A telemedicine start-up needs its first robots in villages within a year. Nurses at a small clinic cannot walk to every house when rain turns the roads to mud. They need a tracked medical robot that drives itself to a patient, measures vital signs and height, links the patient to a doctor by video, hands out the prescribed doses and brings samples back.

It works in rain, mud and strong sun among children and animals, so anyone nearby must be able to stop it. It must see all round. Only staff may reach the samples and the medicine stock. If it dies on the road, people must be able to push or tow it away.

It charges on the clinic's 25.6 V dock, whose two upward contacts are 90 mm apart across the robot, 300 mm from its middle.

This is a premium product: reliability comes before price. The maker is a small sheet-metal and machining shop with two fitters. There is money for one costly production tool, and the design will change after the first year.

| Need | Target or limit |
|---|---|
| Volume | 50 a year |
| Size while travelling | 1,200 long, 800 wide, 1,500 mm high |
| Empty mass | 120 kg at most |
| Samples | 8 kg, in two separate lots of 4 kg |
| Speed | at least 0.9 m/s |
| Slope, fully loaded | 20 %, along and across |
| Road | 25 mm of soft mud; 20 kPa mean pressure at most |
| Clearance over a soft road | at least 50 mm |
| One trip | 6 km in all, plus 2 h with patients |
| Continuous power | 900 W at most |
| Stop from full speed, level | within 400 mm |
| Patient height | 1.45 to 1.90 m, within 10 mm |
| Doses | at least 6, each up to 32 mm across and 25 mm high |

The designer's answer:

## What mud and slopes ask for

I size for the limits: 120 kg plus 8 kg, or 1,256 N. A 20 % slope pulls back with 246 N. I assume mud drag of a tenth of the weight, 125 N, so the tracks must pull 371 N together. On stones, one wheel may carry a whole side, about 630 N.

| Choice | Taken | Alternative, and why it loses |
|---|---|---|
| Road wheels | six a side on fixed axles | Sprung arms ride better, but add twelve pivots and springs; at walking pace I accept the jolts |
| Track links | moulded | 3,200 a year at an assumed ten minutes' milling is 533 h, too much for this shop |
| Access to battery and drivers | the hull's floor drops | A lid on top would mean lifting off the cabinet |
| Height rod | three moving stages | One stage needs a screw twice as long, and at 13.3 mm/s takes 44 s to rise 583 mm instead of 15 s |

## Tracks that grip, and can be repaired

The outer road wheels are 595 mm apart and the links 80 wide: 1,256 / (2 × 0.595 × 0.08) = 13.2 kPa. That counts the links' hollow undersides as packed with mud.

Each link has a 33 mm steel spike that reaches through the mud. Its shank is pressed into the link and can be punched out when worn. A lug on the link's inside both drives the track and guides it in the wheels' grooves.

The sprocket has 15 teeth and a lug falls in every second gap, so a turn moves the track 7.5 × 70 = 525 mm, an effective radius of 83.6 mm.

- **Climbing:** 371 / 2 × 0.0836 = 15.5 Nm a side. The gearmotor is rated at 20 Nm.
- **Turning on the spot**, with sideways grip equal to the weight: 1,256 × 0.595 / 4 / 0.64 = 292 N a track. With drag that is 30 Nm, or 40 on a 20 % slope, inside the 50 Nm peak.
- **Motor and gear:** 350 W at 3,000 rpm is 1.11 Nm; × 25 × 0.75 gives 21 Nm.
- **Shaft:** with 370 N of track tension, the wheel pulls with up to 2 × 370 + 598 = 1,338 N, 33 mm outside the bearing's middle. On 20 mm that bends at 56 MPa, or 79 with the peak torque. Three times that for notches, 237, is still below the some 450 that 42CrMo4, quenched and tempered, bears endlessly.
- **Bearings:** the outer 6204 carries 1,338 × 155 / 122 = 1,700 N.

A freewheel clutch, reached through a plugged hole in the nose, releases each drive for towing. This frees the brakes too, and a 20 % slope pulls with 246 N: while freed, the drive shafts need a hand brake that closes when its lever is let go. The idler stands on a crank pushed by a 700 N gas spring. Screwed back, the spring leaves the track slack for pinning.

## A dry hull and a view all round

Battery, drivers and stop circuit lie low in a welded aluminium hull. The cabinet stands 57 mm above it on four pillars, and a clear acrylic strip closes the gap. Two laser scanners look out through it. Their heads hang down to 302.4 mm; the spikes pass over the drive wheels at 181 + 69.6 + 18 + 33 = 301.6 mm. Over the tensioned idlers they pass 3 mm higher and hide the heads' lowest 2 mm. Bare spikes could stab or drag in a child: a cover must close each track's top, its ends down to the axles and its outer side down to the level of the hull's floor, and scanners and cabinet rise to see over it.

Two 80 mm tubes cross the gap, one for air and one for air and leads.

Apart from the door, the skins are plastic over an aluminium frame. In sun, with 40 K of warming, the roof strip outgrows the frame by 495 × 0.000072 × 40 = 1.4 mm between its fixed and lowest screws. The lowest holes are therefore slots with 2 mm each way.

## Measuring people taller than the robot

Each stage rises 267 mm, so the bar's underside goes from 1,317 to 2,118 mm. A 20 W gearmotor turns a Tr10 × 2 screw that lifts the first stage; cords lift the other two. At 400 rpm the motor gives 0.48 Nm, and at 20 % screw efficiency that is about 300 N. The stages need some 20 N plus friction. A load cell on the first cord feels the bar land on a head.

## Medicine and samples under lock

An eight-pocket rotor turns over a drop hole. One pocket starts there empty, so it holds seven doses. The patient takes a dose through a flap while the door stays locked. Behind the door, two foam boxes ride on ball slides with 300 mm of travel.

## Stopping, power and leads

Four stop buttons, one in each end and one on each side, feed a safety relay, and so does a guard scanner at each end. From the mast's side one could reach round to an end, but someone caught by the track there can't, so this side has its own. The relay drops the drive contactor and closes the brakes. These hold 2 × 25 × 2 / 0.0836 = 1,196 N. After 0.1 s of delay at 1.05 m/s, 295 mm of the 400 remain, which needs 128 × 1.05² / (2 × 0.295) = 239 N.

The battery is 25.6 V, 50 Ah: 1,280 Wh. Both drives at 15 A and 3.5 A of electronics make 858 W.

Cables climb through the front tube. Those that leave the hull's floor have plugs and loops, so the floor can be drawn out.

## Who makes what, at fifty a year

The one costly tool goes to the links. Nearly everything else comes from sheet, bar, tube, cheap forms or printing.

| Pieces | Material | Process and what it asks |
|---|---|---|
| Links | PA6-GF30 | moulded; 3 mm walls, 1° draft |
| Spikes | steel C45 | turned, point hardened |
| Road wheels, idlers | aluminium 6061 | turned |
| Return rollers | acetal | turned |
| Drive shafts, idler axles | 42CrMo4 | turned |
| Side plates, hull floor | aluminium 6061 | laser cut, flat |
| Hull, shelves | aluminium 5052 | laser, bent or rolled, welded |
| Posts, mast tubes | aluminium 6063 | sawn tube |
| Side shells | ASA | thermoformed; 1.5° draft |
| Roof, screen hood face | ASA | strip bent hot |
| Camera pods, mast guides | PA12 | powder printed |
| Handle, mast drive block | aluminium 6061 | milled |
| Sample box liner, jacket | PETG, foam | formed, routed |

Motors, bearings, battery, sensors, screen, locks and slides are bought.

## Putting it together, and getting back in

1. Weld the hull; fit gearmotors, axles, side plates and wheels.
2. Lay and pin the tracks, then tension them.
3. Nut the welded cabinet frame to the pillars; fit drawers, dispenser and electronics.
4. Add shells, mast, roof, screen and door.
5. Slide in the loaded floor and screw it up on its gasket.

For service the floor drops 88 mm and slides out between the tracks without a jack; its dock contacts then clear a hard floor by 2 mm. A locked hatch opens on the computer's shelf and another on the dispenser.

## Check against the brief

| Target | Verdict |
|---|---|
| 50 a year, one costly tool | tool met: only the links' mould. 50 a year, and the first within a year, aren't shown: the two fitters' hours and the mould's delivery must be worked out |
| Size | met without track covers: 1,055 × 724 × 1,331 mm; about 1,100 long with the tensioners fully out. The covers may add 100 mm to the length and 76 to the width; to be checked |
| Empty mass | 93 kg estimated; the pieces may add up to 104 kg. That leaves 16 kg for track covers, towing brakes, standing board and bigger boxes; to be weighed |
| 8 kg in two lots | missed by volume: the slides carry 4 kg each, but a closed box holds about 1.6 litres, less than 2 kg of liquid samples. Each box must hold well over 4 litres, since tubes leave air between them, and the drawers and shelves be laid out anew |
| Speed | met: 120 rpm × 0.525 m = 1.05 m/s |
| 20 % slope | drive met; tipping to be tested, with the centre of mass estimated below 450 mm above the track |
| Mud and pressure | met: 33 mm spikes, 13.2 kPa mean |
| Clearance | 57 mm under the dock contacts with the spikes just buried; to be tested, since links that sink 7 mm further use up the margin |
| Trip | 125 N over 6 km at 60 % efficiency is 347 Wh, and 90 W for 3.6 h is 323 Wh: 670 of 1,280 Wh; to be tested in real mud |
| Power | can be met while driving: 858 W, with mast and dispenser at rest; together they could add 51 W, so the computer must lock both while the tracks drive, and the drivers, rated 20 A, must be set to 15 A. Neither is in the model yet |
| Stop | to be tested; the brakes have the force, even too much: 1,196 / 128 = 9.3 m/s², while the tail can lift from 9.81 × 0.298 / 0.45 = 6.5. Weaker or stepped braking must be worked out |
| Height range | met: 1,317 to 2,118 mm |
| Height within 10 mm | missed on soft ground: the spikes sink and the reading is up to 33 mm too tall. Feet sink too, so the patient must stand on a board, and a distance sensor on the mast must find its top. On firm ground, to be tested |
| Doses | met: seven, in pockets 38 across and 30 high |
| Dock | place met: contacts 90 mm apart, 300 mm from the middle. They hang 90 mm above a hard floor; the buyer must give the dock's height |
| Driving itself, vital signs, video | sensors, computer, radio and screen fitted; software and reception to be tested |
| Seeing all round, stopping by hand, staff-only access | scanners, buttons and locks fitted; blind spots behind pillars and tubes to be tested |
| Work among children and animals | missed: the spikes run bare. Track covers must be worked out, with scanners and cabinet raised to see over them |
| Rain and sun | gaskets and slots fitted; to be tested |
| Pushing or towing | missed on slopes: once freed, nothing holds the robot. A hand brake of at least 246 / 2 × 0.0836 = 10.3 Nm on each drive shaft must be worked out. On the level, freewheel fitted; to be tested |
| Cost | not costed |

Other trade-offs: the wheels have no springs, children under 1.32 m cannot be measured, and the cabinet's four pillars stand on a 2.28 mm deck. If that tore, the cabinet could fall on someone, so under each pillar a 6.35 mm plate is welded into the hull's corner and carries the load to the walls. Leaning sideways on the roof tips the robot at 1,256 × 0.36 / 1.314 = 344 N, which puts 344 × 1.052 / (2 × 0.22) = 822 N on a pillar. It stands 22 mm from the wall, and 80 mm of the plate's width then bends at 34 MPa. Jolts and people leaning on the cabinet must be tested there. Empty, at 93 kg, the robot tips at only 250 N. This hazard is open: the buyer must say what push it has to stand, and track width or ballast follow from that.

The model that follows has no track covers and no towing brake, and both hold up its release. Without the bigger boxes, and the standing board with its sensor, it also misses two targets, and these hold it up too.

design.py (build123d, millimetres) builds the pieces and their assembly, and ends with product, the parts list, where each made piece names the folder of its shop programs. Its other words: bodies: what moves as one, the first standing still; joins: how the copies of a body hold; joints: a tree, each at 0 in the pose drawn; stops: copies that meet at the end of a range; couples: gears, screws, belts and cables; rolls: how it runs on the floor; cables: drawn only; order: each copy with the way it comes from, and how far; show: about six seconds of the product at work; along: threaded on before the wire is fixed; yearly: how many are made in a year; spec: the ratings, loads, sizes and flows of such a product; drives: what moves each axis; tools: tool points with their payload; unit: two parts of one bought reducer or screw. Part 1 of 5:

FILE: design.py
import math
from functools import cache

from build123d import *

# Tracked rural medical robot. X runs along the tracks: screen and drive at +X, door and idlers at -X, mast at -Y.

# ---- Track
PITCH, LINK_W, LINK_T, LINK_BODY = 70, 80, 18, 54
TONGUE_W, TONGUE_T, FORK_PLAY, FORK_DEPTH = 36, 16, 0.3, 13
LINK_WALL, LINK_DRAFT = 3, 1  # cored from the ground side
LINK_FILLET, LUG_FILLET = LINK_WALL / 2, 0.8  # in the cores, and at the roots of fork, tongue and lug
LUG_W, LUG_TIP_W, LUG_H, LUG_BASE = 15, 9, 14, 17  # a tapered horn that drives and guides the track
LUG_R = math.hypot((PITCH + LUG_BASE) / 2, LINK_T / 2)  # each flank is an arc about the farther pin, so that it swings clear into the sprocket
PIN_D, PIN_BORE, PIN_HEAD_D, PIN_HEAD_H, PIN_GRIP, PIN_TAIL = 8, 8.2, 11, 2, 80.7, 2.8
E_CLIPS = {2.3: (6, 0.6), 7: (14, 0.9), 8: (16, 1)}  # DIN 6799: outside and thickness by groove
CLIP_GROOVE_D, CLIP_GROOVE_W = 7, 1.1
SPIKE_D, SPIKE_L, SPIKE_TIP = 12, 33, 1.4
SOCKET_D, SOCKET_L, SHANK_D, SHANK_L, SHANK_LEAD = 8, 24, 8.08, 23, 2  # the spike's knurled shank reaches through the link into the lug
PUNCH_HOLE = 3  # through the lug's tip, to drive out a worn spike
GAUGE = 640
GROUND_RUN_X, GROUND_LINKS = -373, 11
UPPER_RUN = (183, 181.8, *[180] * 7, 177.5, 176.5, 182.5, 241.5, 290)  # heading of each link from the sprocket over the rollers and round the idler
SIDES = (-1, 1)

# ---- Wheels: tread diameter, then the radii of the rim's lip, the dish, its floor and the seven drain holes
ROAD = dict(d=116, lip=48.5, dish=44, floor=22, drains=19.5, bearing="6201", pocket=(23, 39.5))
END = dict(d=139.2, lip=58.5, dish=53, floor=25, drains=21, bearing="6201", pocket=(25, 51))
ROLLER = dict(d=91, lip=37.5, dish=34, floor=15, drains=0, bearing="6901", pocket=None)
WHEEL_W, WEB, LIP_DROP, RIM_WALL, TREAD_T, TREAD_W = 54, 26, 4, 4.5, 2, 15
GROOVE_W, GROOVE_DEPTH, POCKET_FLOOR, TREAD_GRIP, TREAD_BED = 17, 16, 9, 1, 2
TREAD_Z = (GROOVE_W + WHEEL_W) / 4
BED_ZS = [TREAD_Z + s * (TREAD_W / 2 + 0.1) for s in SIDES]  # each tread lies between two lips
DRAINS, DRAIN_D = 7, 3
CAPS = dict(road=(31, 16, 15.5), roller=(24, 13, 15.5), idler=(36, 19, 18), drive=(36, 19, 30))  # body, boss, seat
CAP_H, CAP_BODY_H, CAP_SCREW_SEAT, CAP_COUNTERBORE, HUB_WASHER_T = 16, 11, 9.3, 10.5, 0.7
BEARINGS = {"6201": (12, 32, 10), "6901": (12, 24, 6), "6204": (20, 47, 14), "608": (8, 22, 7)}
SEAT_GRIP, WHEEL_SEAT_GRIP, ROLLER_SEAT_GRIP = 0.01, 0.02, 0.1  # on the outer rings: K7 where they stand still, N7 where they turn, more in acetal
HUB_SPACER_D, HUB_SPACER_BORE, CAP_DRAW = 15, 12.2, 0.3  # the journal ends short, so that the cap clamps both inner rings and their spacer
ROAD_PITCH, ROAD_Z = 119, SPIKE_L + LINK_T + ROAD["d"] / 2
END_X, END_Z, ROLLER_Z = 409, ROAD_Z + 72, ROAD_Z + 90
ROAD_XS = [(i - 2.5) * ROAD_PITCH for i in range(6)]
ROLLER_XS = [i * 2 * ROAD_PITCH for i in (-1, 0, 1)]

# ---- Axles, side plates and drive
JOURNAL_D, AXLE_D, AXLE_FLANGE_D, AXLE_STUD_D, AXLE_STUD_L, HUB_TAP = 11.985, 15.5, 20, 10, 17.5, 14  # the journal is 12 g6
PLATE_T, PLATE_EDGE, MOUNT_D, MOUNT_H, MOUNT_WASHER_T = 7.94, 16, 30, 15, 1.6
MOUNTS = [(x, z) for x in (-211, 211) for z in (119, 203)]
# Each idler stands on a crank, which a gas spring of 700 N pushes outward. As drawn the spring's body is screwed back and the track hangs slack, ready to be pinned.
# For running it is screwed in 40 mm: the idler goes out 26, the track pulls 370 N, and the spring keeps 6 mm to recoil and 14 to take up wear
PIVOT, CRANK_T, CRANK_END_R, CRANK_SEAT_D, IDLER_AXLE_D, IDLER_AXLE_BORE = (20, -60), 30, 20, 22, 24, 12  # the pivot: outward and up from the end axle
PIVOT_D, PIVOT_BORE, PIVOT_HEAD_T, PIVOT_PLAY, EAR_R, BUSH_D, BUSH_L, BUSH_FLANGE_D, BUSH_FLANGE_T = 20, 12, 2, 0.2, 20, 23, 11, 30, 1.5
PLUNGER_D, PLUNGER_PITCH, PLUNGER_L, PLUNGER_AF, PLUNGER_NOSE, PLUNGER_ROD_D, PLUNGER_STROKE = 24, 1.5, 75, 19, 7, 12, 20
PLUNGER_Y, PLUNGER_Z, PLUNGER_BOSS_D, PLUNGER_BOSS_L, PLUNGER_BOSS_X = 180, END_Z + 1, 34, 24, -353
TEETH, SPROCKET_T, SPROCKET_TIP, TOOTH_FLANK, TOOTH_PLAY, TOOTH_R = 15, 9.53, 68.5, 15, 0.7, 1.5  # a lug falls in every second gap; the round roots shed mud
DISC_BOSS_D, DISC_POCKET, SPROCKET_HOLES = 50, (44, 60.5, 8), (6, 31, 23)  # holes: count, radius, diameter
SHAFT_D, COLLAR_D, SHAFT_IN, KEY, KEY_SEAT, KEYWAY, KEYWAY_TO = 20, 25, -215, 6, 3.5, 6.04, 12.8  # DIN 6885 keys
SHAFT_SEAT_D, SHAFT_WAIST_D = 20.01, 19.8  # k6 under the bearings, whose inner rings turn under load, and relieved between them
KEYS = dict(wheel=(0, 22), gear=(-192, 32))  # middle from the track's centre, length
TUBE_D, TUBE_BORE, TUBE_END, TUBE_SPIGOT_D, TUBE_SPIGOT_L, FLANGE_D, FLANGE_T, FLANGE_PCD = 56, 41, -17, 54, 4, 84, 9, 70
INNER_BEARING, OUTER_BEARING, SEAL_W, FLANGE_CHAMFER = -162, -40, 7, 0.5
GEAR_HEAD, MOTOR_D, FREEWHEEL_X, FREEWHEEL_HOLE = 82, 78, -30, 16  # a hex key through a plugged hole frees each gearbox, to push or tow the robot

# ---- Hull, window and cabinet share one plan
LENGTH, CORNER = 700, 100
WIDTH = 520
END_FLAT = WIDTH / 2 - CORNER
HULL_Z, DECK_Z, FLOOR_Z, ROOF_Z, SHOULDER = 95, 262, 319, 1314, 290
HULL_T, RIM_T, RIM_W, GASKET_T, GASKET_GAP, CHEEK_T, NOSE_R = 3.04, 6.35, 24, 3, 2, 9.53, 47
DECK_T, BELLY_T = 2.28, 4.76
HULL_TOP, HULL_FLOOR = DECK_Z - DECK_T, HULL_Z + BELLY_T
RIM_Z = HULL_FLOOR + GASKET_GAP  # the floor unscrews, comes down with the battery and electrics and slides out between the tracks
NOSE_IN = END_FLAT - CHEEK_T
GUARD_W, GUARD_X, GUARD_ZS, GUARD_SCREWS, GUARD_LEAD_ANGLE = 50, 74, (-50, -15, 20), [(62, -32), (86, -32)], -26  # a scanner on each nose, from the end axle
BREAKERS, BREAKER_X, BREAKER_LID, BREAKER_PITCH = (28, 190, 50), 29, (40, 180, 12), (32, 208)  # in the top of the idlers' nose
BREAKER_SCREWS = [(BREAKER_X + a * BREAKER_PITCH[0] / 2, b * BREAKER_PITCH[1] / 2) for a in SIDES for b in SIDES]
DUCTS, DUCT_D, DUCT_WALL, DUCT_L = [(-60, 110), (295, 0)], 80, 3, 70  # a fan draws air down the first; it rises in the second, which plugs and cables pass too
PLATE_Y = WIDTH / 2 + MOUNT_H
RIM_X, RIM_Y, PILLAR_X, PILLAR_Y = LENGTH / 2 - 15, WIDTH / 2 - 15, 325, 110
FLOOR_SCREWS = [(a * x, b * y) for x, y in ((70, RIM_Y), (210, RIM_Y), (310, 220), (RIM_X, 75)) for a in SIDES for b in SIDES]
FLOOR_RING_D, SEALING_WASHER_T = 10, 1
PILLARS = [(a * PILLAR_X, b * PILLAR_Y) for a in SIDES for b in SIDES]
PILLAR_AF, PILLAR_THREAD, PILLAR_BORE, PILLAR_STUDS = 17, 12, 8, (22, 16)  # below the deck, above the cabinet's floor
DECK_PLATE_T, DECK_PLATE = 6.35, [(311, 50), (LENGTH / 2, 50), (LENGTH / 2, WIDTH / 2), (220, WIDTH / 2), (311, 130)]  # from each pillar to the hull's end, corner and side
WINDOW_T, WINDOW_H, FLOOR_T = 5, FLOOR_Z - DECK_Z, 3.42
FLOOR_TOP = FLOOR_Z + FLOOR_T
SILL_W, SILL_T, SILL_GAP = 8, 4, 3  # a foam gasket under shells and roof, squeezed by a quarter
WALL, SHELL_DRAFT, SEAM, SHELL_SILL = 3, 1.5, 2, FLOOR_TOP + SILL_GAP
SHOULDER_X, SHOULDER_Z = LENGTH / 2 - SHOULDER, ROOF_Z - SHOULDER

# ---- Frame
POST, POST_WALL, POST_X, POST_Y, PAD_T, PAD_W, PAD_H = 25, 2, 129, 232.5, 12, 30, 40
PAD_ZS, HEAD_HOLE = (410, 680, 950), 9.5  # a shell screw's head passes the post's inner wall
SHELF_T, SHELF_LIP, SHELF_END, SHELF_SIDE = 1.9, 22, 140, 280
SHELF_ZS = dict(lower=555, middle=845, top=1015)
LOWER_SHELF_XS = (-311, 150)
SHELF_WINDOWS = dict(lower=[(160, 170, (-140, -75)), (190, 110, (-135, 130))], middle=[(180, 320, (235, 0))], top=[(170, 320, (-215, 0)), (80, 240, (285, 0)), (40, 240, (85, 0)), (210, 65, (0, 152))])  # for air and cables
SHELF_X, SHELF_Y, SHELF_SCREW_Y, SHELF_SCREW_DROP = LENGTH / 2 - WALL, POST_Y - POST / 2, 120, 13
END_SCREWS = [(s * SHELF_SCREW_Y, SHELF_ZS[k] - SHELF_SCREW_DROP) for k in ("middle", "top") for s in SIDES]
ROOF_LUGS, ROOF_LUG_W, ROOF_LUG_LEG, ROOF_LUG_HOLE = [(1, -135), (1, 135), (-1, 135)], 18, 24, 15
ROOF_SLOT, ROOF_WASHER_T = 4, 0.8  # the roof grows in the sun: its lowest screws slide in slots, on nylon washers

# ---- Skin details
PANEL, PANEL_Z, PANEL_LAP = 117, 963, 10
RECESS_W, RECESS_H, RECESS_DEPTH, CAMERA_Z = 48, 38, 12, 1156
LENS_D, LENS_L, CAMERA_BODY, CAMERA_SCREWS = 26, 14, 34, 46
POD_X, POD_Y, POD_Z, POD_TOP, POD_R, POD_EDGE, POD_WALL, POD_BACK = 334, 250, 1118, 1236, 35, 6, 2.5, 190
POD_CAMERA_Y, POD_CAMERA_Z, DEPTH_CAMERA_Z = 195, 1195, 1209
POD_SCREWS, POD_CABLE, POD_BOSS_Y, POD_BOSS_ANGLE, POD_WINDOW = [(322, 1175), (285, 1222)], (313, 1187), 112, 35, (21, 43)
POD_RIM_R = 0.5  # where the wall runs out on the shoulder it ends 1 thick
POD_WEB, POD_WEB_HOLE = 6, 10  # a web at each screw boss; a driver and the cameras' leads pass its holes
VISOR_X, VISOR_W, VISOR_H, STEREO_W, STEREO_H, STEREO_SCREWS = 344, 260, 61, 150, 30, 166
HOOD_X, HOOD_Y, HOOD_BACK, HOOD_TOP_R, HOOD_LOW_R, HOOD_LOW_Z, HOOD_LOW_ANGLE = 374, 150, 110, 57, 100, 854, 37
HOOD_T, HOOD_CHEEK_T, HOOD_EDGE, MIC_ANGLE, MIC_Y, MIC_D = 4, 8, 4, 41, -120, 8
SCREEN_W, SCREEN_H, SCREEN_T, SCREEN_Z, SCREEN_RIM, VESA, VESA_Z = 212, 362, 17.5, 1066, 8, 75, 1145
CARRIER_T, CARRIER_W, CARRIER_ZS = 2.28, 276, (822, 1245)
HOOD_SCREWS = [(s * 126, z) for s in SIDES for z in (900, 1230)]
SPEAKER_Y, SPEAKER_Z, SPEAKER_SLOTS = 50, 871, (7, 9, 4, 18)  # count, pitch, width, height
OPENING_W, OPENING_ZS, HATCH_LAP = 200, (850, 988), 12  # to refill the dispenser
OPENINGS = dict(medicine=(OPENING_W, OPENING_ZS[1] - OPENING_ZS[0], (0, sum(OPENING_ZS) / 2)), service=(240, 96, (0, 1068)))  # the second, on the far side, is over the top shelf
LOCK_D, LOCK_FLATS, LOCK_L, LOCK_INSET, CAM_L, CAM_T, CAM_SQUARE = 19, 16, 14, 22, 32, 2, 6
LOCK_HEAD_D, LOCK_GASKET_D, LOCK_GASKET_T, LOCK_GASKET_SEAT = 26, 23.5, 1, 0.8
PATIENT_PANEL = (120, 40, 700)  # width, height, z
FAN, FAN_T, FAN_HOLES, FILTER_T, FAN_GUARD_T = 80, 25, 71.5, 12, 3
FAN_ZS, FAR_STOP, KEY_SWITCH = (700, OPENINGS["service"][2][1]), (-200, 920), (200, 780)  # on the far side
NEAR_STOP = (200, 740)  # on the mast's side, for someone caught by the track there
STOP_Y, STOP_Z, STOP_WELL_D, STOP_WELL_DEPTH, STOP_FLANGE_D = -112, 740, 64, 30, 80  # a stop button sunk in each end

# ---- Door
DOOR_X, DOOR_TOP, DOOR_SILL, DOOR_GAP = -233.5, 810, 328, 2
DOOR_Y, HINGE_X, HINGE_Y, DOOR_SWING = 50, -336, 72, 100
HANDLE_X, HANDLE_Z, HANDLE_L, HANDLE_W, HANDLE_FOOT, HANDLE_BAR = -230.5, 569, 118, 17, 11, 6
HANDLE_OUT, HANDLE_GRIP = 28, 10
HANDLE_ZS = [HANDLE_Z + s * (HANDLE_L - HANDLE_FOOT) / 2 for s in SIDES]
EAR_X, EAR_PLAY, DOOR_T = HANDLE_X + HANDLE_W / 2, 1.5, 3.04
DOOR_BREAK = 0.3  # the leaf's edges are brushed off before coating
ARM_T, ARM_IN, ARM_OUT, ARM_HUB, ARM_FOOT, ARM_SCREWS, ARM_RISE, TAIL_L, TAIL_W = 9.53, 34, 43, 9, 9, (8, 24), 55, 60, 12
ROD_D, ROD_BORE, ROD_TAP, ROD_CLIP, ROD_WASHER_T, BRAKE_T, BRAKE_GAP = 10, 10.2, 13, 8, 2, 2, 1.6
SEAL_LAP, SEAL_T, SEAL_LIP, SEAL_BEAD, SEAL_SQUEEZE, BUFFER_D, BUFFER_L, BUFFER_RISE = 7, 3, 1, 2, 0.7, 20, 30, 75
FLAP_X, FLAP_Z, FLAP_W, FLAP_H, FLAP_T, FLAP_RIM = -345.5, 790, 70, 64, 3, 3  # a patient takes the dose through it, and the door stays locked
LATCH_X, LATCH_Y, BOLT, BOLT_THROW, BOLT_OUT, BOLT_HOLE, STRIKER_T, STRIKER_Z = -255, -203, 10, 10, 15, 18, 4.76, 560
LATCH_SCREWS = [(LATCH_X + s * 22, LATCH_Y) for s in SIDES]
RELEASE = (-315, -112)  # the knob that frees the latch without power, behind the locked hatch

# ---- Mast: a height rod with a folding head bar
MAST_X, MAST_Y = -POST_X, -292
MAST_W, MAST_WALLS, MAST_TOPS = (60, 48, 35, 18), (2, 2, 2, 1.5), (1250, 1274, 1299, 1311)
STAGE = 267  # travel of each stage on the one below
COLLAR_L, COLLAR_LIP, RING_H, FOOT_H, PLUG_H, SLIDE_PLAY, GLUE_GAP, PLUG_CORNER = 20, 3, 15, 10, 15, 0.6, 0.6, 1
RING_PLAY, RING_COAT, RING_SPLIT, PEG_D, PEG_HOLE = 1, 0.1, 1, 5.6, 6  # each stop ring is two halves, pegged to its tube
DRIVE_Z, DRIVE_H, MAST_FOOT_H, MAST_SCREW_ZS, MAST_CABLE, REED_X = 748, 52, 72, (376, 768), (16, 590), -21
DRIVE_CHAMBER, DRIVE_CHAMBER_D, DRIVE_NECK_D, DRIVE_SEAT, DRIVE_RECESS_D, DRIVE_PCD = 34, 22, 19, 37, 44, 35
COUPLING_D, COUPLING_BORE, COUPLING_ZS, SET_SCREW_ZS, KEY_ACCESS_D = 18, 8, (5, 33), (11, 26), 5.5
LEAD, LEAD_SCREW_D, LEAD_SCREW_L, NUT_SCREWS = 2, 10, 310, 21  # Tr10x2
SCREW_WAY_D, FUNNEL_D, FUNNEL_L = LEAD_SCREW_D + 1.2, 18, 6  # the upper two slides rise off the screw; a funnel under each finds its tip again
SHEAVE_D, SHEAVE_PITCH_D, SHEAVE_W, SHEAVE_GROOVE, SHEAVE_BORE, SHEAVE_RISE, SHEAVE_XS = 11, 9, 3.6, 1.5, 3.1, 10, {1: 10, 2: 0}
SHEAVE_PIN_D, SHEAVE_PIN_L, SHEAVE_PIN_HOLE, SHEAVE_CLIP, KEEPER_GAP, KEEPER_T = 3, 10, 3.2, 2.3, 0.4, 1.6
# The first cord hangs on a load cell. Its pull falls from 7.7 to 3.8 N when the bar lands on a head, or further if a stage sticks: the motor stops and the encoder is read
CELL, CELL_X, CELL_RISE, CELL_SCREW_XS, CELL_TRAVEL, CELL_LEAD = (36, 8, 6), -4, 11, (-18.5, -11.5), 0.5, (-6, 1175)
CORD_HOLE, EYE, KNOT_HOLE, KNOT_DROP, DRIVE_DRAIN = 2, (6, 4.5, 7), 10, COLLAR_L + RING_H + 6, (0, -23)
FOOT_ZS = {k: DRIVE_Z + DRIVE_H + (k - 1) * (FOOT_H + PLUG_H) for k in (1, 2, 3)}
RING_ZS = {k: MAST_TOPS[k - 1] - COLLAR_L - STAGE - RING_H for k in (1, 2, 3)}
CORD_YS = {k: (MAST_W[k] / 2 - MAST_WALLS[k] + MAST_W[k + 1] / 2) / 2 for k in (1, 2)}
REED_ZS = [FOOT_ZS[1] + FOOT_H / 2 + rise for rise in (0, STAGE)]
TIP_Z, BAR_L, BAR_T, BAR_H, BAR_Y, BAR_Z = 1331, 173, 6.35, 12, -37.5, 1323
SPACER_D, SPACER_L, SENSOR_D, SENSOR_L = 14, -MAST_Y - MAST_W[0] / 2 - POST_Y - POST / 2, 6, 20
SPIGOT_D, SPIGOT_L, SPIGOT_HOLE = 10, POST - POST_WALL - 0.1, 10.5  # the spacer reaches into the post, so that its screw can't crush it

# ---- Sample drawers and dispenser
DRAWER_X, DRAWER_Y, DRAWER_L, DRAWER_W, DRAWER_FRONT = -312, -75, 260, 190, 135
DRAWER_ZS = (FLOOR_TOP, SHELF_ZS["lower"])
TRAY_RISE, TRAY_SIDE, RUNNER_SCREW_XS = 14, 24, (30, 230)
SLIDE_L, SLIDE_H, SLIDE_T, SLIDE_WEB, SLIDE_TRAVEL, SLIDE_X, RUNNER_H = 400, 35, 12.7, 4.5, 300, 4, 24  # ball slides: each box comes right out of the cabinet and stays carried
RAIL_SCREW_XS, SLIDE_LUG_W, SLIDE_LUG_FOOT, SLIDE_LUG_H, SLIDE_RISE = (55, 370), 30, 24, 36, TRAY_RISE + TRAY_SIDE / 2
BOX_L, BOX_W, BOX_H, WELL_DEPTH, WELL_PLAY, LID_L, LID_W, LID_H, LID_PLUG = 250, 180, 100, 81, 0.5, 230, 160, 18, 12
TUB_L, TUB_W, TUB_H, TUB_R, TUB_T, TUB_DRAFT = 205, 135, 80, 27, 2, 4
DISPENSER, ROTOR_D, ROTOR_H, DOSES, DOSE_D, DOSE_R = (-215, -40), 160, 30, 8, 38, 55
BASE_T, BASE_COUNTERSINK, ROTOR_GAP, COVER_T, STEPPER_PCD, HOME_R = 5, 6.72, 0.5, 3, 28, 72
CUP_XS, CUP_W, CUP_H, CUP_MOUTH, CUP_BAFFLE_X, CUP_SCREWS = (-340, -245), 76, 128, (-123, -48), -294, [(-318, DISPENSER[1] + s * 47) for s in SIDES]

# ---- Electrics
BATTERY, BATTERY_X, STRAP_XS, STRAP_W, STRAP_T, STRAP_FOOT, STRAP_GROOVE = (320, 290, 78), 0, (-80, 80), 36, 1.9, 26, 3
BATTERY_PAD, BATTERY_GAP, POLE_YS, POLE_RISE = (20, 280, 8), 6, dict(plus=100, minus=-110), 45  # the foam pads keep a rock under the floor off the pack
STRAP_SCREWS = [(x, s * (BATTERY[1] / 2 + 17)) for x in STRAP_XS for s in SIDES]
DOCKS, SCANNERS = [(-300, s * 45) for s in SIDES], [(-250, 150), (250, -150)]
BOARD_L, BOARD_W, BOARD_T, BOARD_CORNER, BOARD_HOLES, STANDOFF = 120, 80, 1.6, 3, (110, 70), 12
BOARDS = dict(power=(0, -190, HULL_Z), cabinet=(60, 0, SHELF_ZS["middle"] - SHELF_T))
PLUGS = dict(  # upright headers on the boards
    power=dict(battery=(-52, 0), riser=(51, 8), controller=(51, -15), relay=(-52, 18), fan=(-44, -33)),
    cabinet=dict(mast=(-37, -33), low=(-19, -33), high=(-8, -33), latch=(7, -33), stepper=(32, -33), supply=(-37, 32), computer=(-52, 16), screen=(-52, 2), medical=(-52, -10), serial=(-17, 33), home=(-5, 33), drop=(7, 33), inlet=(24, 33), outlet=(36, 33), cell=(53, 14)),
)
UNITS = {  # bought modules on a flange: size, what they stand on, places
    "Motor driver": ((110, 60, 38), "hull", [(175, -200), (175, 200)]),
    "Motion controller": ((100, 76, 28), "hull", [(230, 0)]),
    "Minus bar": ((100, 24, 22), "hull", [(-235, -135)]),
    "Isolator": ((60, 56, 60), "hull", [(-215, -55)]),
    "Contactor": ((56, 50, 58), "hull", [(-215, 45)]),
    "Safety relay": ((90, 45, 70), "hull", [(-225, 150)]),
    "Vital signs module": ((150, 110, 50), "lower", [(50, 110)]),
    "Medical interface": ((100, 60, 28), "lower", [(50, -100)]),
    "Computer": ((130, 105, 55), "top", [(-30, 40)]),
    "Radio": ((90, 60, 25), "top", [(-30, -110)]),
    "Amplifier": ((70, 50, 22), "top", [(170, 110)]),
    "Satellite antenna": ((70, 70, 22), "top", [(170, -90)]),
}
LEVELS = dict(hull=HULL_FLOOR, **SHELF_ZS)
UNIT_FLANGE, UNIT_EAR, SOCKET_H = 2, 7, 6

CLINCH_M3, CLINCH_M4, CLINCH_NUT = 4.2, 7.1, 5.4  # holes for self-clinching standoffs and M4 nuts
GROMMET_HOLE, MAST_GROMMET_HOLE = 8, 14
CLEAR = {3: 3.4, 4: 4.5, 5: 5.5, 6: 6.6, 8: 9}
LOW = (Align.CENTER, Align.CENTER, Align.MIN)
HIGH = (Align.CENTER, Align.CENTER, Align.MAX)
CUT = Mode.SUBTRACT
X, Y, Z = Vector(1, 0, 0), Vector(0, 1, 0), Vector(0, 0, 1)


# ======== Sketches and features that many pieces share
def polar(radius, angle, about=(0, 0)):
    return (about[0] + radius * math.cos(math.radians(angle)), about[1] + radius * math.sin(math.radians(angle)))


def ring_of(radius, count, start=0, about=(0, 0)):
    return [polar(radius, start + 360 * k / count, about) for k in range(count)]


def corners(length, width, about=(0, 0)):
    return [(about[0] + a * length / 2, about[1] + b * width / 2) for a in SIDES for b in SIDES]


def outline(points, plane=Plane.XZ):
    with BuildSketch(plane) as sketch:
        Polygon(*points, align=None)
    return sketch.sketch


def turned(points):
    """A round piece from its half section (radius, z)."""
    with BuildPart() as piece:
        revolve(outline(points), Axis.Z)
    return piece.part


def sleeve(d, bore, z0, z1):
    return turned([(bore / 2, z0), (d / 2, z0), (d / 2, z1), (bore / 2, z1)])


def flat(sketch, thickness):
    with BuildPart() as piece:
        extrude(sketch, thickness, dir=Z)
    return piece.part


def block(xs, ys, zs, mode=Mode.ADD):
    with Locations(tuple(sum(span) / 2 for span in (xs, ys, zs))):
        Box(*[abs(b - a) for a, b in (xs, ys, zs)], mode=mode)


def round_boss(d, start, along, length, mode=Mode.ADD):
    with Locations(Plane(start, z_dir=along)):
        Cylinder(d / 2, length, align=LOW, mode=mode)


def hole(d, start, along, depth):
    round_boss(d, start, along, depth, CUT)


def holes(d, places, z0, z1):
    with Locations(*[(x, y, z0) for x, y in places]):
        Cylinder(d / 2, z1 - z0, align=LOW, mode=CUT)


def around(middle, size):
    return (middle - size / 2, middle + size / 2)


def plan(inset=0):
    with BuildSketch() as sketch:
        RectangleRounded(LENGTH - 2 * inset, WIDTH - 2 * inset, CORNER - inset)
    return sketch.sketch


def arch(inset=0, bottom=FLOOR_TOP, plane=Plane.XZ):
    """The cabinet from the side."""
    with BuildSketch(plane) as sketch:
        with Locations((0, bottom)):
            Rectangle(LENGTH - 2 * inset, ROOF_Z - inset - bottom, align=(Align.CENTER, Align.MIN))
        fillet(sketch.vertices().group_by(Axis.Y)[-1], SHOULDER - inset)
    return sketch.sketch


def pierced(shape, d, places):
    with BuildSketch() as sketch:
        add(shape)
        with Locations(*places):
            Circle(d / 2, mode=CUT)
    return sketch.sketch


def bent(points, thickness, plane):
    """Section of a strip along square-cornered points, bent with an inside radius of one thickness."""
    with BuildSketch(plane) as sketch:
        with BuildLine():
            FilletPolyline(*points, radius=1.5 * thickness)
        trace(line_width=thickness)
    return sketch.sketch


def on_shoulder(end, angle, y, inset=0):
    """A point of the roof's shoulder, and the way out of it."""
    x, z = polar(SHOULDER - inset, angle, (SHOULDER_X, SHOULDER_Z))
    return Vector(end * x, y, z), Vector(end * math.cos(math.radians(angle)), 0, math.sin(math.radians(angle)))


def unit_screws(level):
    return [(x + s * (size[0] / 2 + UNIT_EAR), y) for size, on, places in UNITS.values() if on == level for x, y in places for s in SIDES]


def board_screws(name):
    return corners(*BOARD_HOLES, BOARDS[name][:2])


# ======== Track
def link_cores():
    half, inner = LINK_W / 2 - LINK_WALL, TONGUE_W / 2 - LINK_WALL
    with BuildSketch(Plane.XY.offset(-LINK_T / 2)) as sketch:
        with Locations(((LINK_BODY + FORK_DEPTH) / 2, 0)):
            Rectangle(LINK_BODY - FORK_DEPTH - 2 * LINK_WALL, 2 * half)
        with Locations(*[(FORK_DEPTH, s * (LINK_W + TONGUE_W) / 4) for s in SIDES]):
            Rectangle(FORK_DEPTH, (LINK_W - TONGUE_W) / 2 - 2 * LINK_WALL)
        with Locations((LINK_BODY, 0)):
            Rectangle(2 * (PITCH - LINK_BODY) - FORK_DEPTH - 1, 2 * inner)
        with Locations((PITCH / 2, 0)):
            Circle(SOCKET_D / 2 + LINK_WALL, mode=CUT)
            Rectangle(LINK_WALL - 0.5, LINK_W, mode=CUT)
            with Locations(*[(0, s * (inner + LINK_WALL / 2)) for s in SIDES]):
                Rectangle(PITCH, LINK_WALL, mode=CUT)
    return sketch.sketch


def link_core(mouth):
    """One pocket, round at its floor and in its corners."""
    with BuildPart() as core:
        extrude(mouth, LINK_T - LINK_WALL, taper=LINK_DRAFT)
        rim = core.faces().sort_by(Axis.Z)[0].edges()
        fillet([e for e in core.edges() if e not in rim and not e.is_interior], LINK_FILLET)
    return core.part


def drive_lug():
    foot, tip = LINK_T / 2, LINK_T / 2 + LUG_H
    with BuildPart() as lug:
        extrude(outline([(-LUG_W / 2, foot), (LUG_W / 2, foot), (LUG_TIP_W / 2, tip), (-LUG_TIP_W / 2, tip)], Plane.YZ), PITCH, dir=X)
        for x in (0, PITCH):
            round_boss(2 * LUG_R, (x, -LUG_W, 0), Y, 2 * LUG_W, Mode.INTERSECT)
    return lug.part


@cache
def make_track_link():
    r = LINK_T / 2
    with BuildPart() as link:
        with BuildSketch() as top:
            with Locations(((LINK_BODY - r - 1) / 2, 0)):
                Rectangle(LINK_BODY + r + 1, LINK_W)
            with Locations((PITCH - 5, 0)):
                Rectangle(30, TONGUE_W)
            RectangleRounded(2 * FORK_DEPTH, TONGUE_W + 2 * FORK_PLAY, LINK_FILLET, mode=CUT)
            fillet(top.vertices().filter_by_position(Axis.X, *around(LINK_BODY, 1)).filter_by_position(Axis.Y, *around(0, TONGUE_W + 1)), LINK_FILLET)
        extrude(amount=r, both=True, taper=LINK_DRAFT)
        with BuildSketch(Plane.XZ):
            Circle(r)
            Rectangle(LINK_BODY, LINK_T, align=(Align.MIN, Align.CENTER))
            Rectangle(PITCH, TONGUE_T, align=(Align.MIN, Align.CENTER))
            with Locations((PITCH, 0)):
                Circle(TONGUE_T / 2)
        extrude(amount=LINK_W, both=True, mode=Mode.INTERSECT)
        add(drive_lug())
        fillet(link.faces().filter_by(Plane.XY).sort_by(Axis.Z)[-2].inner_wires()[0].edges(), LUG_FILLET)
        add([link_core(mouth) for mouth in link_cores().faces()], mode=CUT)
        with Locations((PITCH / 2, 0, -r)):
            add(turned([(0, 0), (SOCKET_D / 2, 0), (SOCKET_D / 2, SOCKET_L), (0, SOCKET_L + 0.3 * SOCKET_D)]), mode=CUT)
        holes(PUNCH_HOLE, [(PITCH / 2, 0)], 0, r + LUG_H)
        for x in (0, PITCH):
            hole(PIN_BORE, (x, -LINK_W / 2, 0), Y, LINK_W)
    return link.part


SPIKE_ARC = [(SPIKE_TIP / 2, SPIKE_L), (0.37 * SPIKE_D, SPIKE_L / 2), (SPIKE_D / 2, 0)]
SHANK_LINE = [(SHANK_D / 2 - 0.5, -SHANK_L), (SHANK_D / 2, SHANK_LEAD - SHANK_L), (SHANK_D / 2, 0), (SPIKE_D / 2, 0)]


def make_spike():
    with BuildPart() as spike:
        with BuildSketch(Plane.XZ):
            with BuildLine():
                ThreePointArc(*SPIKE_ARC)
                Polyline(SPIKE_ARC[0], (0, SPIKE_L), (0, -SHANK_L), *SHANK_LINE)
            make_face()
        revolve(axis=Axis.Z)
    return spike.part


def track_pin_line():
    """Its head bears on z = 0."""
    r, end = PIN_D / 2, -PIN_GRIP - PIN_TAIL
    return [(0, end), (r - 0.5, end), (r, end + 0.5), (r, 0), (PIN_HEAD_D / 2, 0), (PIN_HEAD_D / 2, PIN_HEAD_H / 2), (PIN_HEAD_D / 2 - 2, PIN_HEAD_H), (0, PIN_HEAD_H)]


def make_track_pin():
    with BuildPart() as pin:
        revolve(outline(track_pin_line()), Axis.Z)
        add(sleeve(PIN_D + 1, CLIP_GROOVE_D, -PIN_GRIP - CLIP_GROOVE_W, -PIN_GRIP), mode=CUT)
    return pin.part


def track_pins():
    """The pins of one track (x, z): along the ground, up to the sprocket, over the top and round the idler. Two slack links close each end."""
    def slack(a, b):
        return polar(PITCH, math.degrees(math.atan2(b[1] - a[1], b[0] - a[0]) - math.acos(math.dist(a, b) / 2 / PITCH)), a)

    step = 720 / TEETH
    ground = [(GROUND_RUN_X + PITCH * k, SPIKE_L + LINK_T / 2) for k in range(GROUND_LINKS + 1)]
    upper = [polar(PITCH / 2 / math.sin(math.radians(step / 2)), 90 + step * k, (END_X, END_Z)) for k in (-2.5, -1.5, -0.5, 0.5)]
    for heading in UPPER_RUN:
        upper.append(polar(PITCH, heading, upper[-1]))
    return [*ground, slack(ground[-1], upper[0]), *upper, slack(upper[-1], ground[0])]


# ======== Wheels: z points outboard from the middle of the track
def rim_radius(wheel):
    return wheel["d"] / 2 - TREAD_T


def dish_line(wheel):
    """The outboard face, from the lip inward."""
    return [(wheel["lip"], WHEEL_W / 2), (wheel["dish"], WHEEL_W / 2 - LIP_DROP), (wheel["floor"], WEB / 2)]


def cup_line(wheel):
    """The inboard face, from the lip inward"""
    r = rim_radius(wheel) - RIM_WALL
    return [(r, WHEEL_W / 2), (r - 1, WEB / 2 + 2), (r - 3, WEB / 2)]


def seat_line(wheel):
    _, d, w = BEARINGS[wheel["bearing"]]
    r = (d - (ROLLER_SEAT_GRIP if wheel is ROLLER else WHEEL_SEAT_GRIP)) / 2
    return [(d / 2 + 0.5, WEB / 2), (r, WEB / 2 - 0.5), (r, WEB / 2 - w), (d / 2 - 1.8, WEB / 2 - w)]


def tread_bed(wheel):
    return sleeve(wheel["d"], 2 * (rim_radius(wheel) - TREAD_BED), *BED_ZS)


def dished_wheel(wheel):
    r, w = rim_radius(wheel), WHEEL_W / 2
    inboard = [(a, -z) for a, z in reversed(cup_line(wheel) + seat_line(wheel))]
    with BuildPart() as body:
        revolve(outline([(r - 0.5, -w), (r, 0.5 - w), (r, w - 0.5), (r - 0.5, w), *dish_line(wheel), *seat_line(wheel), *inboard]), Axis.Z)
        add(sleeve(wheel["d"], wheel["d"] - 2 * GROOVE_DEPTH, -GROOVE_W / 2, GROOVE_W / 2), mode=CUT)
        add([tread_bed(wheel), tread_bed(wheel).rotate(Axis.X, 180)], mode=CUT)
        if wheel["pocket"]:
            add(sleeve(2 * wheel["pocket"][1], 2 * wheel["pocket"][0], -WEB / 2, POCKET_FLOOR), mode=CUT)
            holes(DRAIN_D, ring_of(wheel["drains"], DRAINS), -w, w)
    return body.part


def make_road_wheel():
    return dished_wheel(ROAD)


def make_idler():
    return dished_wheel(END)


def make_return_roller():
    return dished_wheel(ROLLER)


def spacer_length(wheel):
    return WEB - 2 * BEARINGS[wheel["bearing"]][2]


def hub_spacer(wheel):
    return sleeve(HUB_SPACER_D, HUB_SPACER_BORE, *around(0, spacer_length(wheel)))


def make_wheel_spacer():
    return hub_spacer(ROAD)


def make_roller_spacer():
    return hub_spacer(ROLLER)


def tread(wheel):
    return sleeve(wheel["d"], 2 * (rim_radius(wheel) - TREAD_BED) - TREAD_GRIP, -TREAD_W / 2, TREAD_W / 2)


def make_road_tread():
    return tread(ROAD)


def make_end_tread():
    return tread(END)


def make_roller_tread():
    return tread(ROLLER)


def cap_line(kind):
    """From the boss's face down to the seat."""
    body, boss, seat = (d / 2 for d in CAPS[kind])
    return [(boss - 0.5, CAP_H), (boss, CAP_H - 0.5), (boss, CAP_BODY_H), (body - 1.5, CAP_BODY_H), (body, CAP_BODY_H - 1.5), (body, 1), (seat, 1), (seat, 0)]


def hub_cap(kind):
    with BuildPart() as cap:
        revolve(outline([(0, CAP_H), *cap_line(kind), (0, 0)]), Axis.Z)
        with Locations((0, 0, CAP_H)):
            CounterBoreHole(CLEAR[6] / 2, CAP_COUNTERBORE / 2, CAP_H - CAP_SCREW_SEAT)
    return cap.part


def make_road_cap():
    return hub_cap("road")


def make_roller_cap():
    return hub_cap("roller")


def make_idler_cap():
    return hub_cap("idler")


def make_drive_cap():
    return hub_cap("drive")


AXLE_END, AXLE_SEAT, CHEEK_FACE = WEB / 2 - CAP_DRAW, PLATE_Y + PLATE_T - GAUGE / 2, END_FLAT - GAUGE / 2
CRANK_IN, CRANK_OUT, SPIGOT_R = CHEEK_FACE + BUSH_FLANGE_T, CHEEK_FACE + BUSH_FLANGE_T + CRANK_T, CRANK_SEAT_D / 2 + 0.025
JOURNAL_LINE = [(JOURNAL_D / 2 - 0.5, AXLE_END), (JOURNAL_D / 2, AXLE_END - 0.5), (JOURNAL_D / 2, -WEB / 2)]
STUB_OUT = [*JOURNAL_LINE, (AXLE_D / 2, -WEB / 2), (AXLE_D / 2, AXLE_SEAT + 6), (AXLE_FLANGE_D / 2, AXLE_SEAT + 3)]
STUB_IN = [(AXLE_STUD_D / 2 - 1, AXLE_SEAT - AXLE_STUD_L), (AXLE_STUD_D / 2, AXLE_SEAT - AXLE_STUD_L + 1), (AXLE_STUD_D / 2, AXLE_SEAT), (AXLE_FLANGE_D / 2, AXLE_SEAT)]
IDLER_OUT = [*JOURNAL_LINE, (9, -WEB / 2), (9, -20), (IDLER_AXLE_D / 2, -35)]
IDLER_IN = [(CRANK_SEAT_D / 2 - 0.6, CRANK_IN + 1), (SPIGOT_R, CRANK_IN + 2.5), (SPIGOT_R, CRANK_OUT), (IDLER_AXLE_D / 2, CRANK_OUT)]
IDLER_BORE_L = 110
COLLAR_Z, CIRCLIP_W, CIRCLIP_D = OUTER_BEARING + BEARINGS["6204"][2], 1.5, 19
SHAFT_OUT = [(SHAFT_D / 2 - 0.5, WEB / 2 - 0.3), (SHAFT_D / 2 - 0.015, WEB / 2 - 0.8), (SHAFT_D / 2 - 0.015, -WEB / 2), (COLLAR_D / 2 - 0.4, -WEB / 2), (COLLAR_D / 2, -WEB / 2 - 1.2)]
SHAFT_INBOARD = [(SHAFT_D / 2 - 0.8, SHAFT_IN), (SHAFT_D / 2 - 0.015, SHAFT_IN + 1), (SHAFT_D / 2 - 0.015, INNER_BEARING - 3), (SHAFT_SEAT_D / 2, INNER_BEARING - 2), (SHAFT_SEAT_D / 2, COLLAR_Z), (COLLAR_D / 2, COLLAR_Z)]
WAIST_Z = INNER_BEARING + BEARINGS["6204"][2]
SHAFT_WAIST = [(SHAFT_SEAT_D / 2, WAIST_Z), (SHAFT_WAIST_D / 2, WAIST_Z + 1), (SHAFT_WAIST_D / 2, OUTER_BEARING - 1), (SHAFT_SEAT_D / 2, OUTER_BEARING)]


def axle(outboard, inboard):
    """A shaft from its two turned ends, tapped M6 for the hub screw."""
    end = outboard[0][1]
    with BuildPart() as shaft:
        revolve(outline([(0, end), *outboard, *reversed(inboard), (0, inboard[0][1])]), Axis.Z)
        hole(6, (0, 0, end), -Z, HUB_TAP)
        hole(5, (0, 0, end), -Z, HUB_TAP + 4)
    return shaft.part


def make_stub_axle():
    return axle(STUB_OUT, STUB_IN)


def make_idler_axle():
    with BuildPart() as shaft:
        add(axle(IDLER_OUT, IDLER_IN))
        hole(IDLER_AXLE_BORE, (0, 0, IDLER_IN[0][1]), Z, IDLER_BORE_L)
    return shaft.part


def key_sketch(length, middle=0):
    with BuildSketch(Plane((SHAFT_D / 2 - KEY_SEAT, 0, middle), Z, X)) as sketch:
        SlotOverall(length, KEY)
    return sketch.sketch


def make_drive_shaft():
    with BuildPart() as shaft:
        add(axle(SHAFT_OUT, SHAFT_INBOARD))
        add(turned(SHAFT_WAIST), mode=CUT)
        add(sleeve(COLLAR_D, CIRCLIP_D, INNER_BEARING - CIRCLIP_W, INNER_BEARING), mode=CUT)
        for middle, length in KEYS.values():
            extrude(key_sketch(length, middle), KEY, mode=CUT)
    return shaft.part


def keyed_bore(z0, z1, d=SHAFT_D, key=KEYWAY, to=KEYWAY_TO):
    holes(d, [(0, 0)], z0, z1)
    block((0, to), around(0, key), (z0, z1), CUT)


def make_drive_disc():
    r, w, back = rim_radius(END), WHEEL_W / 2, GROOVE_W / 2
    with BuildPart() as disc:
        revolve(outline([(0, SPROCKET_T / 2), (DISC_BOSS_D / 2, SPROCKET_T / 2), (DISC_BOSS_D / 2, back), (r, back), (r, w - 0.5), (r - 0.5, w), *dish_line(END), (0, WEB / 2)]), Axis.Z)
        add(sleeve(2 * DISC_POCKET[1], 2 * DISC_POCKET[0], back, back + DISC_POCKET[2]), mode=CUT)
        add(tread_bed(END), mode=CUT)
        holes(DRAIN_D, ring_of(END["drains"], DRAINS), 0, w)
        keyed_bore(0, w)
    return disc.part


def tooth_gap():
    """Straight flanks that touch the lug's arcs, and a round root under its tip."""
    flank = math.radians(TOOTH_FLANK)
    touch = (END["d"] + LINK_T) / 2 - LUG_R * math.sin(flank)

    def side(radius):
        return radius, LUG_R * math.cos(flank) - PITCH / 2 + TOOTH_PLAY + (radius - touch) * math.tan(flank)

    (root, narrow), (mouth, wide) = side(END["d"] / 2 - LUG_H), side(SPROCKET_TIP + 2)
    with BuildSketch() as sketch:
        with BuildLine():
            flanks = Polyline((root, narrow), (mouth, wide), (mouth, -wide), (root, -narrow))
            TangentArc(flanks @ 1, flanks @ 0, tangent=flanks % 1)
        make_face()
    return sketch.sketch


def sprocket_sketch():
    count, radius, d = SPROCKET_HOLES
    with BuildSketch() as sketch:
        Circle(SPROCKET_TIP)
        with PolarLocations(0, TEETH):
            add(tooth_gap(), mode=CUT)
        fillet([v for v in sketch.vertices() if math.hypot(v.X, v.Y) > SPROCKET_TIP - 0.1], TOOTH_R)
        with PolarLocations(radius, count, start_angle=180 / count):
            Circle(d / 2, mode=CUT)
    return sketch.sketch


def make_sprocket():
    with BuildPart() as sprocket:
        extrude(sprocket_sketch(), SPROCKET_T)
        keyed_bore(0, SPROCKET_T)
    return sprocket.part


SEAT_R = (BEARINGS["6204"][1] - SEAT_GRIP) / 2
TUBE_OUTER_BORE = [(SEAT_R + 0.6, TUBE_END), (SEAT_R, TUBE_END - 1), (SEAT_R, OUTER_BEARING), (TUBE_BORE / 2, OUTER_BEARING)]
TUBE_START = CHEEK_FACE - TUBE_SPIGOT_L
TUBE_INNER_BORE = [(SEAT_R + 0.6, TUBE_START), (SEAT_R, TUBE_START + 1), (SEAT_R, INNER_BEARING + BEARINGS["6204"][2]), (TUBE_BORE / 2, INNER_BEARING + BEARINGS["6204"][2])]
FLANGE_R, FLANGE_FACE = FLANGE_D / 2, CHEEK_FACE + FLANGE_T
TUBE_OUT = [(TUBE_D / 2 - 1, TUBE_END), (TUBE_D / 2, TUBE_END - 1), (TUBE_D / 2, FLANGE_FACE), (FLANGE_R - FLANGE_CHAMFER, FLANGE_FACE), (FLANGE_R, FLANGE_FACE - FLANGE_CHAMFER)]
TUBE_IN = [(TUBE_SPIGOT_D / 2 - 0.6, TUBE_START), (TUBE_SPIGOT_D / 2, TUBE_START + 0.6), (TUBE_SPIGOT_D / 2, CHEEK_FACE), (FLANGE_R - FLANGE_CHAMFER, CHEEK_FACE), (FLANGE_R, CHEEK_FACE + FLANGE_CHAMFER)]
FLANGE_HOLES = ring_of(FLANGE_PCD / 2, 4, 45)


def make_axle_housing():
    with BuildPart() as housing:
        revolve(outline([*TUBE_OUT, *reversed(TUBE_IN), *TUBE_INNER_BORE, *reversed(TUBE_OUTER_BORE)]), Axis.Z)
        holes(CLEAR[6], FLANGE_HOLES, CHEEK_FACE, FLANGE_FACE)
    return housing.part


CRANK_L = math.hypot(*PIVOT)
CRANK_HOLES = [(0, 0), (CRANK_L, 0)]


def crank_sketch():
    with BuildSketch() as sketch:
        with Locations((CRANK_L / 2, 0)):
            SlotCenterToCenter(CRANK_L, 2 * CRANK_END_R)
    return sketch.sketch


def make_idler_crank():
    with BuildPart() as crank:
        extrude(crank_sketch(), CRANK_T)
        holes(CRANK_SEAT_D, CRANK_HOLES, 0, CRANK_T)
    return crank.part


PIVOT_CLIP_Z = (GUARD_W - GAUGE) / 2 - BUSH_FLANGE_T - PIVOT_PLAY
PIVOT_R, PIVOT_START, PIVOT_END = PIVOT_D / 2 - 0.02, PIVOT_CLIP_Z - CIRCLIP_W - 3, CRANK_OUT + PIVOT_HEAD_T
PIVOT_LINE = [(PIVOT_R - 0.8, PIVOT_START), (PIVOT_R, PIVOT_START + 1), (PIVOT_R, CRANK_IN + 1), *IDLER_IN]


def make_crank_pivot():
    with BuildPart() as pin:
        revolve(outline([(PIVOT_BORE / 2, PIVOT_START), *PIVOT_LINE, (IDLER_AXLE_D / 2, PIVOT_END), (PIVOT_BORE / 2, PIVOT_END)]), Axis.Z)
        add(sleeve(PIVOT_D + 1, CIRCLIP_D, PIVOT_CLIP_Z - CIRCLIP_W, PIVOT_CLIP_Z), mode=CUT)
    return pin.part


def make_plunger_boss():
    return sleeve(PLUNGER_BOSS_D, PLUNGER_D, -PLUNGER_BOSS_L, 0)


def make_plate_spacer():
    return sleeve(MOUNT_D, CLEAR[8], 0, MOUNT_H)


STUBS = [(x, ROAD_Z) for x in ROAD_XS] + [(x, ROLLER_Z) for x in ROLLER_XS]


def side_plate_sketch():
    with BuildSketch() as sketch:
        with Locations((0, ROAD_Z)):
            SlotCenterToCenter(2 * ROAD_XS[-1], 2 * PLATE_EDGE)
        for x in ROLLER_XS:
            span = [x, *[a for a, _ in MOUNTS if a * x > 0]]
            with Locations(((min(span) + max(span)) / 2, (ROAD_Z + ROLLER_Z + 4) / 2)):
                RectangleRounded(max(span) - min(span) + 2 * PLATE_EDGE, ROLLER_Z + 4 - ROAD_Z + 2 * PLATE_EDGE - 2, PLATE_EDGE - 1)
        with Locations(*STUBS):
            Circle(AXLE_STUD_D / 2 + 0.15, mode=CUT)
        with Locations(*MOUNTS):
            Circle(CLEAR[8] / 2, mode=CUT)
    return sketch.sketch


def make_side_plate():
    return flat(side_plate_sketch(), PLATE_T)


# ======== Hull and window
def hull_floor_holes():
    """For clinch studs and standoffs, which leave the floor watertight: diameter, places."""
    return {4: unit_screws("hull"), 5: STRAP_SCREWS, CLINCH_M3: board_screws("power")}


def hull_floor_sketch():
    with BuildSketch() as sketch:
        add(pierced(plan(), CLEAR[5], FLOOR_SCREWS))
        with Locations(*DOCKS):
            Circle(8.25, mode=CUT)
    return sketch.sketch

def make_hull_floor():
    with BuildPart() as floor:
        extrude(hull_floor_sketch(), BELLY_T)
        for d, places in hull_floor_holes().items():
            holes(d, places, 0, BELLY_T)
    return floor.part


def half_band(thickness, height):
    """The near half of a wall that runs round the plan."""
    with BuildPart() as band:
        extrude(plan(), height)
        extrude(plan(thickness), height, mode=CUT)
        split(bisect_by=Plane.XZ)
    return band.part


@cache
def make_hull_wall():
    with BuildPart() as wall:
        add(half_band(HULL_T, HULL_TOP - RIM_Z))
        block(around(0, 2 * LENGTH), around(0, 2 * NOSE_IN), around(END_Z - RIM_Z, 2 * (NOSE_R - HULL_T)), CUT)
        for x, z in MOUNTS:
            hole(CLEAR[8], (x, -WIDTH / 2, z - RIM_Z), Y, HULL_T)
        hole(PLUNGER_BOSS_D, (PLUNGER_BOSS_X, -PLUNGER_Y, PLUNGER_Z - RIM_Z), X, PLUNGER_BOSS_L)
    return wall.part


def make_far_hull_wall():
    with BuildPart() as wall:
        add(mirror(make_hull_wall(), Plane.XZ, mode=Mode.PRIVATE))
    return wall.part


def make_window():
    return half_band(WINDOW_T, WINDOW_H)


def nose_sketch(inset=0):
    """About the end axle; the hull lies toward -x."""
    with BuildSketch() as sketch:
        Circle(NOSE_R - inset)
        Rectangle(END_X - LENGTH / 2, 2 * (NOSE_R - inset), align=(Align.MAX, Align.CENTER))
    return sketch.sketch


MOTOR_Y = NOSE_IN - GEAR_HEAD / 2
FREEWHEELS = [(FREEWHEEL_X, s * MOTOR_Y) for s in SIDES]
GUARD_LEAD_WAY = Vector(*polar(1, GUARD_LEAD_ANGLE))


def nose_skin():
    with BuildPart() as nose:
        extrude(nose_sketch(), NOSE_IN, both=True)
        extrude(nose_sketch(HULL_T), NOSE_IN, both=True, mode=CUT)
        hole(GROMMET_HOLE, (0, 0, 0), GUARD_LEAD_WAY, NOSE_R + 1)
    return nose.part


def make_nose():
    with BuildPart() as nose:
        add(nose_skin())
        for x, z in FREEWHEELS:
            hole(FREEWHEEL_HOLE, (x, NOSE_R, z), -Y, HULL_T)
    return nose.part


def make_idler_nose():
    with BuildPart() as nose:
        add(nose_skin())
        block(around(-BREAKER_X, BREAKERS[0] + 1), (0, NOSE_R), around(0, BREAKERS[1] + 1), CUT)
        for x, z in BREAKER_SCREWS:
            hole(CLINCH_NUT, (-x, NOSE_R, z), -Y, HULL_T)
    return nose.part


def nose_rib_sketch():
    """Two of them shield and carry each guard scanner. Their eyes bear the cranks at one end and take a tow rope at the other; a jack goes under them."""
    low, top, tip = GUARD_ZS[0] - 3, GUARD_ZS[1], GUARD_X + GUARD_W / 2 + 3
    with BuildSketch() as sketch:
        Polygon((0, top), (-2 * EAR_R, top), (-2 * EAR_R, -NOSE_R - 2), polar(EAR_R, -115, PIVOT), PIVOT, (PIVOT[0], low), (tip, low), (tip, top), align=None)
        with Locations(PIVOT):
            Circle(EAR_R)
        fillet(sketch.vertices().group_by(Axis.X)[-1], 6)
        add(nose_sketch(), mode=CUT)
    return sketch.sketch


def make_nose_rib():
    with BuildPart() as rib:
        extrude(nose_rib_sketch(), CHEEK_T)
        holes(CLEAR[4], GUARD_SCREWS, 0, CHEEK_T)
        holes(BUSH_D, [PIVOT], 0, CHEEK_T)
    return rib.part


def drive_cheek_sketch():
    with BuildSketch() as sketch:
        add(nose_sketch())
        Circle(TUBE_SPIGOT_D / 2 + 0.15, mode=CUT)
    return sketch.sketch


def make_drive_cheek():
    with BuildPart() as cheek:
        extrude(drive_cheek_sketch(), CHEEK_T)
        holes(CLEAR[6], FLANGE_HOLES, 0, CHEEK_T)
    return cheek.part


def idler_cheek_sketch():
    with BuildSketch() as sketch:
        add(nose_sketch())
        with Locations(Pos(PIVOT[0] / 2, PIVOT[1] / 2) * Rot(0, 0, math.degrees(math.atan2(PIVOT[1], PIVOT[0])))):
            SlotCenterToCenter(CRANK_L, 2 * EAR_R)
    return sketch.sketch


def make_idler_cheek():
    with BuildPart() as cheek:
        extrude(idler_cheek_sketch(), CHEEK_T)
        holes(BUSH_D, [PIVOT], 0, CHEEK_T)
    return cheek.part


def rim_sketch(inset):
    with BuildSketch() as sketch:
        add(plan(inset))
        add(plan(HULL_T + RIM_W), mode=CUT)
    return sketch.sketch


def make_hull_rim():
    with BuildPart() as rim:
        extrude(rim_sketch(HULL_T), RIM_T)
        holes(5, FLOOR_SCREWS, 0, RIM_T)
    return rim.part


def floor_gasket_sketch():
    return pierced(rim_sketch(0), FLOOR_RING_D + 0.4, FLOOR_SCREWS)


def make_floor_gasket():
    return flat(floor_gasket_sketch(), GASKET_T)


HULL_FAN_STUDS = corners(FAN_HOLES, FAN_HOLES, DUCTS[0])


def deck_sketch():
    return pierced(pierced(plan(), PILLAR_THREAD + 0.5, PILLARS), DUCT_D - 2 * DUCT_WALL, DUCTS)


def make_deck():
    with BuildPart() as deck:
        extrude(deck_sketch(), DECK_T)
        holes(4, HULL_FAN_STUDS, 0, DECK_T)
    return deck.part


def deck_plate_sketch():
    with BuildSketch() as sketch:
        Polygon(*DECK_PLATE, align=None)
        add(plan(HULL_T), mode=Mode.INTERSECT)
        with Locations((PILLAR_X, PILLAR_Y)):
            Circle(PILLAR_THREAD / 2 + 0.25, mode=CUT)
    return sketch.sketch


def make_deck_plate():
    return flat(deck_plate_sketch(), DECK_PLATE_T)


def make_air_duct():
    return sleeve(DUCT_D, DUCT_D - 2 * DUCT_WALL, 0, DUCT_L)


def make_pillar():
    r, low, top = PILLAR_THREAD / 2, -PILLAR_STUDS[0], WINDOW_H + PILLAR_STUDS[1]
    with BuildPart() as pillar:
        with BuildSketch():
            RegularPolygon(PILLAR_AF / 2, 6, major_radius=False)
        extrude(amount=WINDOW_H)
        revolve(outline([(0, low), (r - 0.7, low), (r, low + 0.7), (r, top - 0.7), (r - 0.7, top), (0, top)]), Axis.Z)
        Hole(PILLAR_BORE / 2)
    return pillar.part


def strap_line():
    y, z = BATTERY[1] / 2 + 0.5 + STRAP_T / 2, BATTERY_GAP + BATTERY[2] - STRAP_GROOVE + STRAP_T / 2
    return [(-y - STRAP_FOOT, STRAP_T / 2), (-y, STRAP_T / 2), (-y, z), (y, z), (y, STRAP_T / 2), (y + STRAP_FOOT, STRAP_T / 2)]


def make_battery_strap():
    with BuildPart() as strap:
        extrude(bent(strap_line(), STRAP_T, Plane.YZ), STRAP_W / 2, both=True)
        holes(CLEAR[5], [(0, y) for _, y in STRAP_SCREWS[:2]], 0, STRAP_T)
    return strap.part


# ======== Frame
DOOR_STOP = polar((TAIL_W + ROD_D) / 2, -DOOR_SWING, polar(TAIL_L - 6, 90 - DOOR_SWING, (HINGE_X, HINGE_Y)))
RODS = [(HINGE_X, HINGE_Y), DOOR_STOP]
SCANNER_D, SCANNER_SCREWS = 36, [(x + s * 27, y) for x, y in SCANNERS for s in SIDES]


def cabinet_floor_sketch():
    with BuildSketch() as sketch:
        add(plan())
        for d, places in ((PILLAR_THREAD + 0.5, PILLARS), (SCANNER_D + 1, SCANNERS), (DUCT_D + 0.4, DUCTS), (CLEAR[5], RODS)):
            with Locations(*places):
                Circle(d / 2, mode=CUT)
    return sketch.sketch


def make_cabinet_floor():
    with BuildPart() as floor:
        extrude(cabinet_floor_sketch(), FLOOR_T)
        holes(4, SCANNER_SCREWS, 0, FLOOR_T)
    return floor.part


def sill_gasket_sketch():
    """The far half."""
    with BuildSketch() as sketch:
        add(plan())
        add(plan(SILL_W), mode=CUT)
        Rectangle(LENGTH, WIDTH, align=(Align.CENTER, Align.MAX), mode=CUT)
        with Locations(*[(end * (SHELF_X - SILL_W), y) for end, y in ROOF_LUGS if y > 0]):
            Rectangle(2 * SILL_W, ROOF_LUG_W + 1, mode=CUT)
    return sketch.sketch


def make_sill_gasket():
    return flat(sill_gasket_sketch(), SILL_T)


def square_tube(width, wall, length):
    with BuildPart() as tube:
        with BuildSketch():
            Rectangle(width, width)
            Rectangle(width - 2 * wall, width - 2 * wall, mode=CUT)
        extrude(amount=length)
    return tube.part


POST_L = SHELF_ZS["top"] - FLOOR_TOP


def make_frame_post():
    with BuildPart() as post:
        add(square_tube(POST, POST_WALL, POST_L))
        for z in PAD_ZS:
            hole(CLEAR[5], (0, 0, z - FLOOR_TOP), -Y, POST)
            hole(HEAD_HOLE, (0, 0, z - FLOOR_TOP), Y, POST)
    return post.part


def make_mast_post():
    with BuildPart() as post:
        add(make_frame_post())
        for z in MAST_SCREW_ZS:
            hole(CLEAR[6], (0, 0, z - FLOOR_TOP), Y, POST)
            hole(SPIGOT_HOLE, (0, 0, z - FLOOR_TOP), -Y, POST)
    return post.part
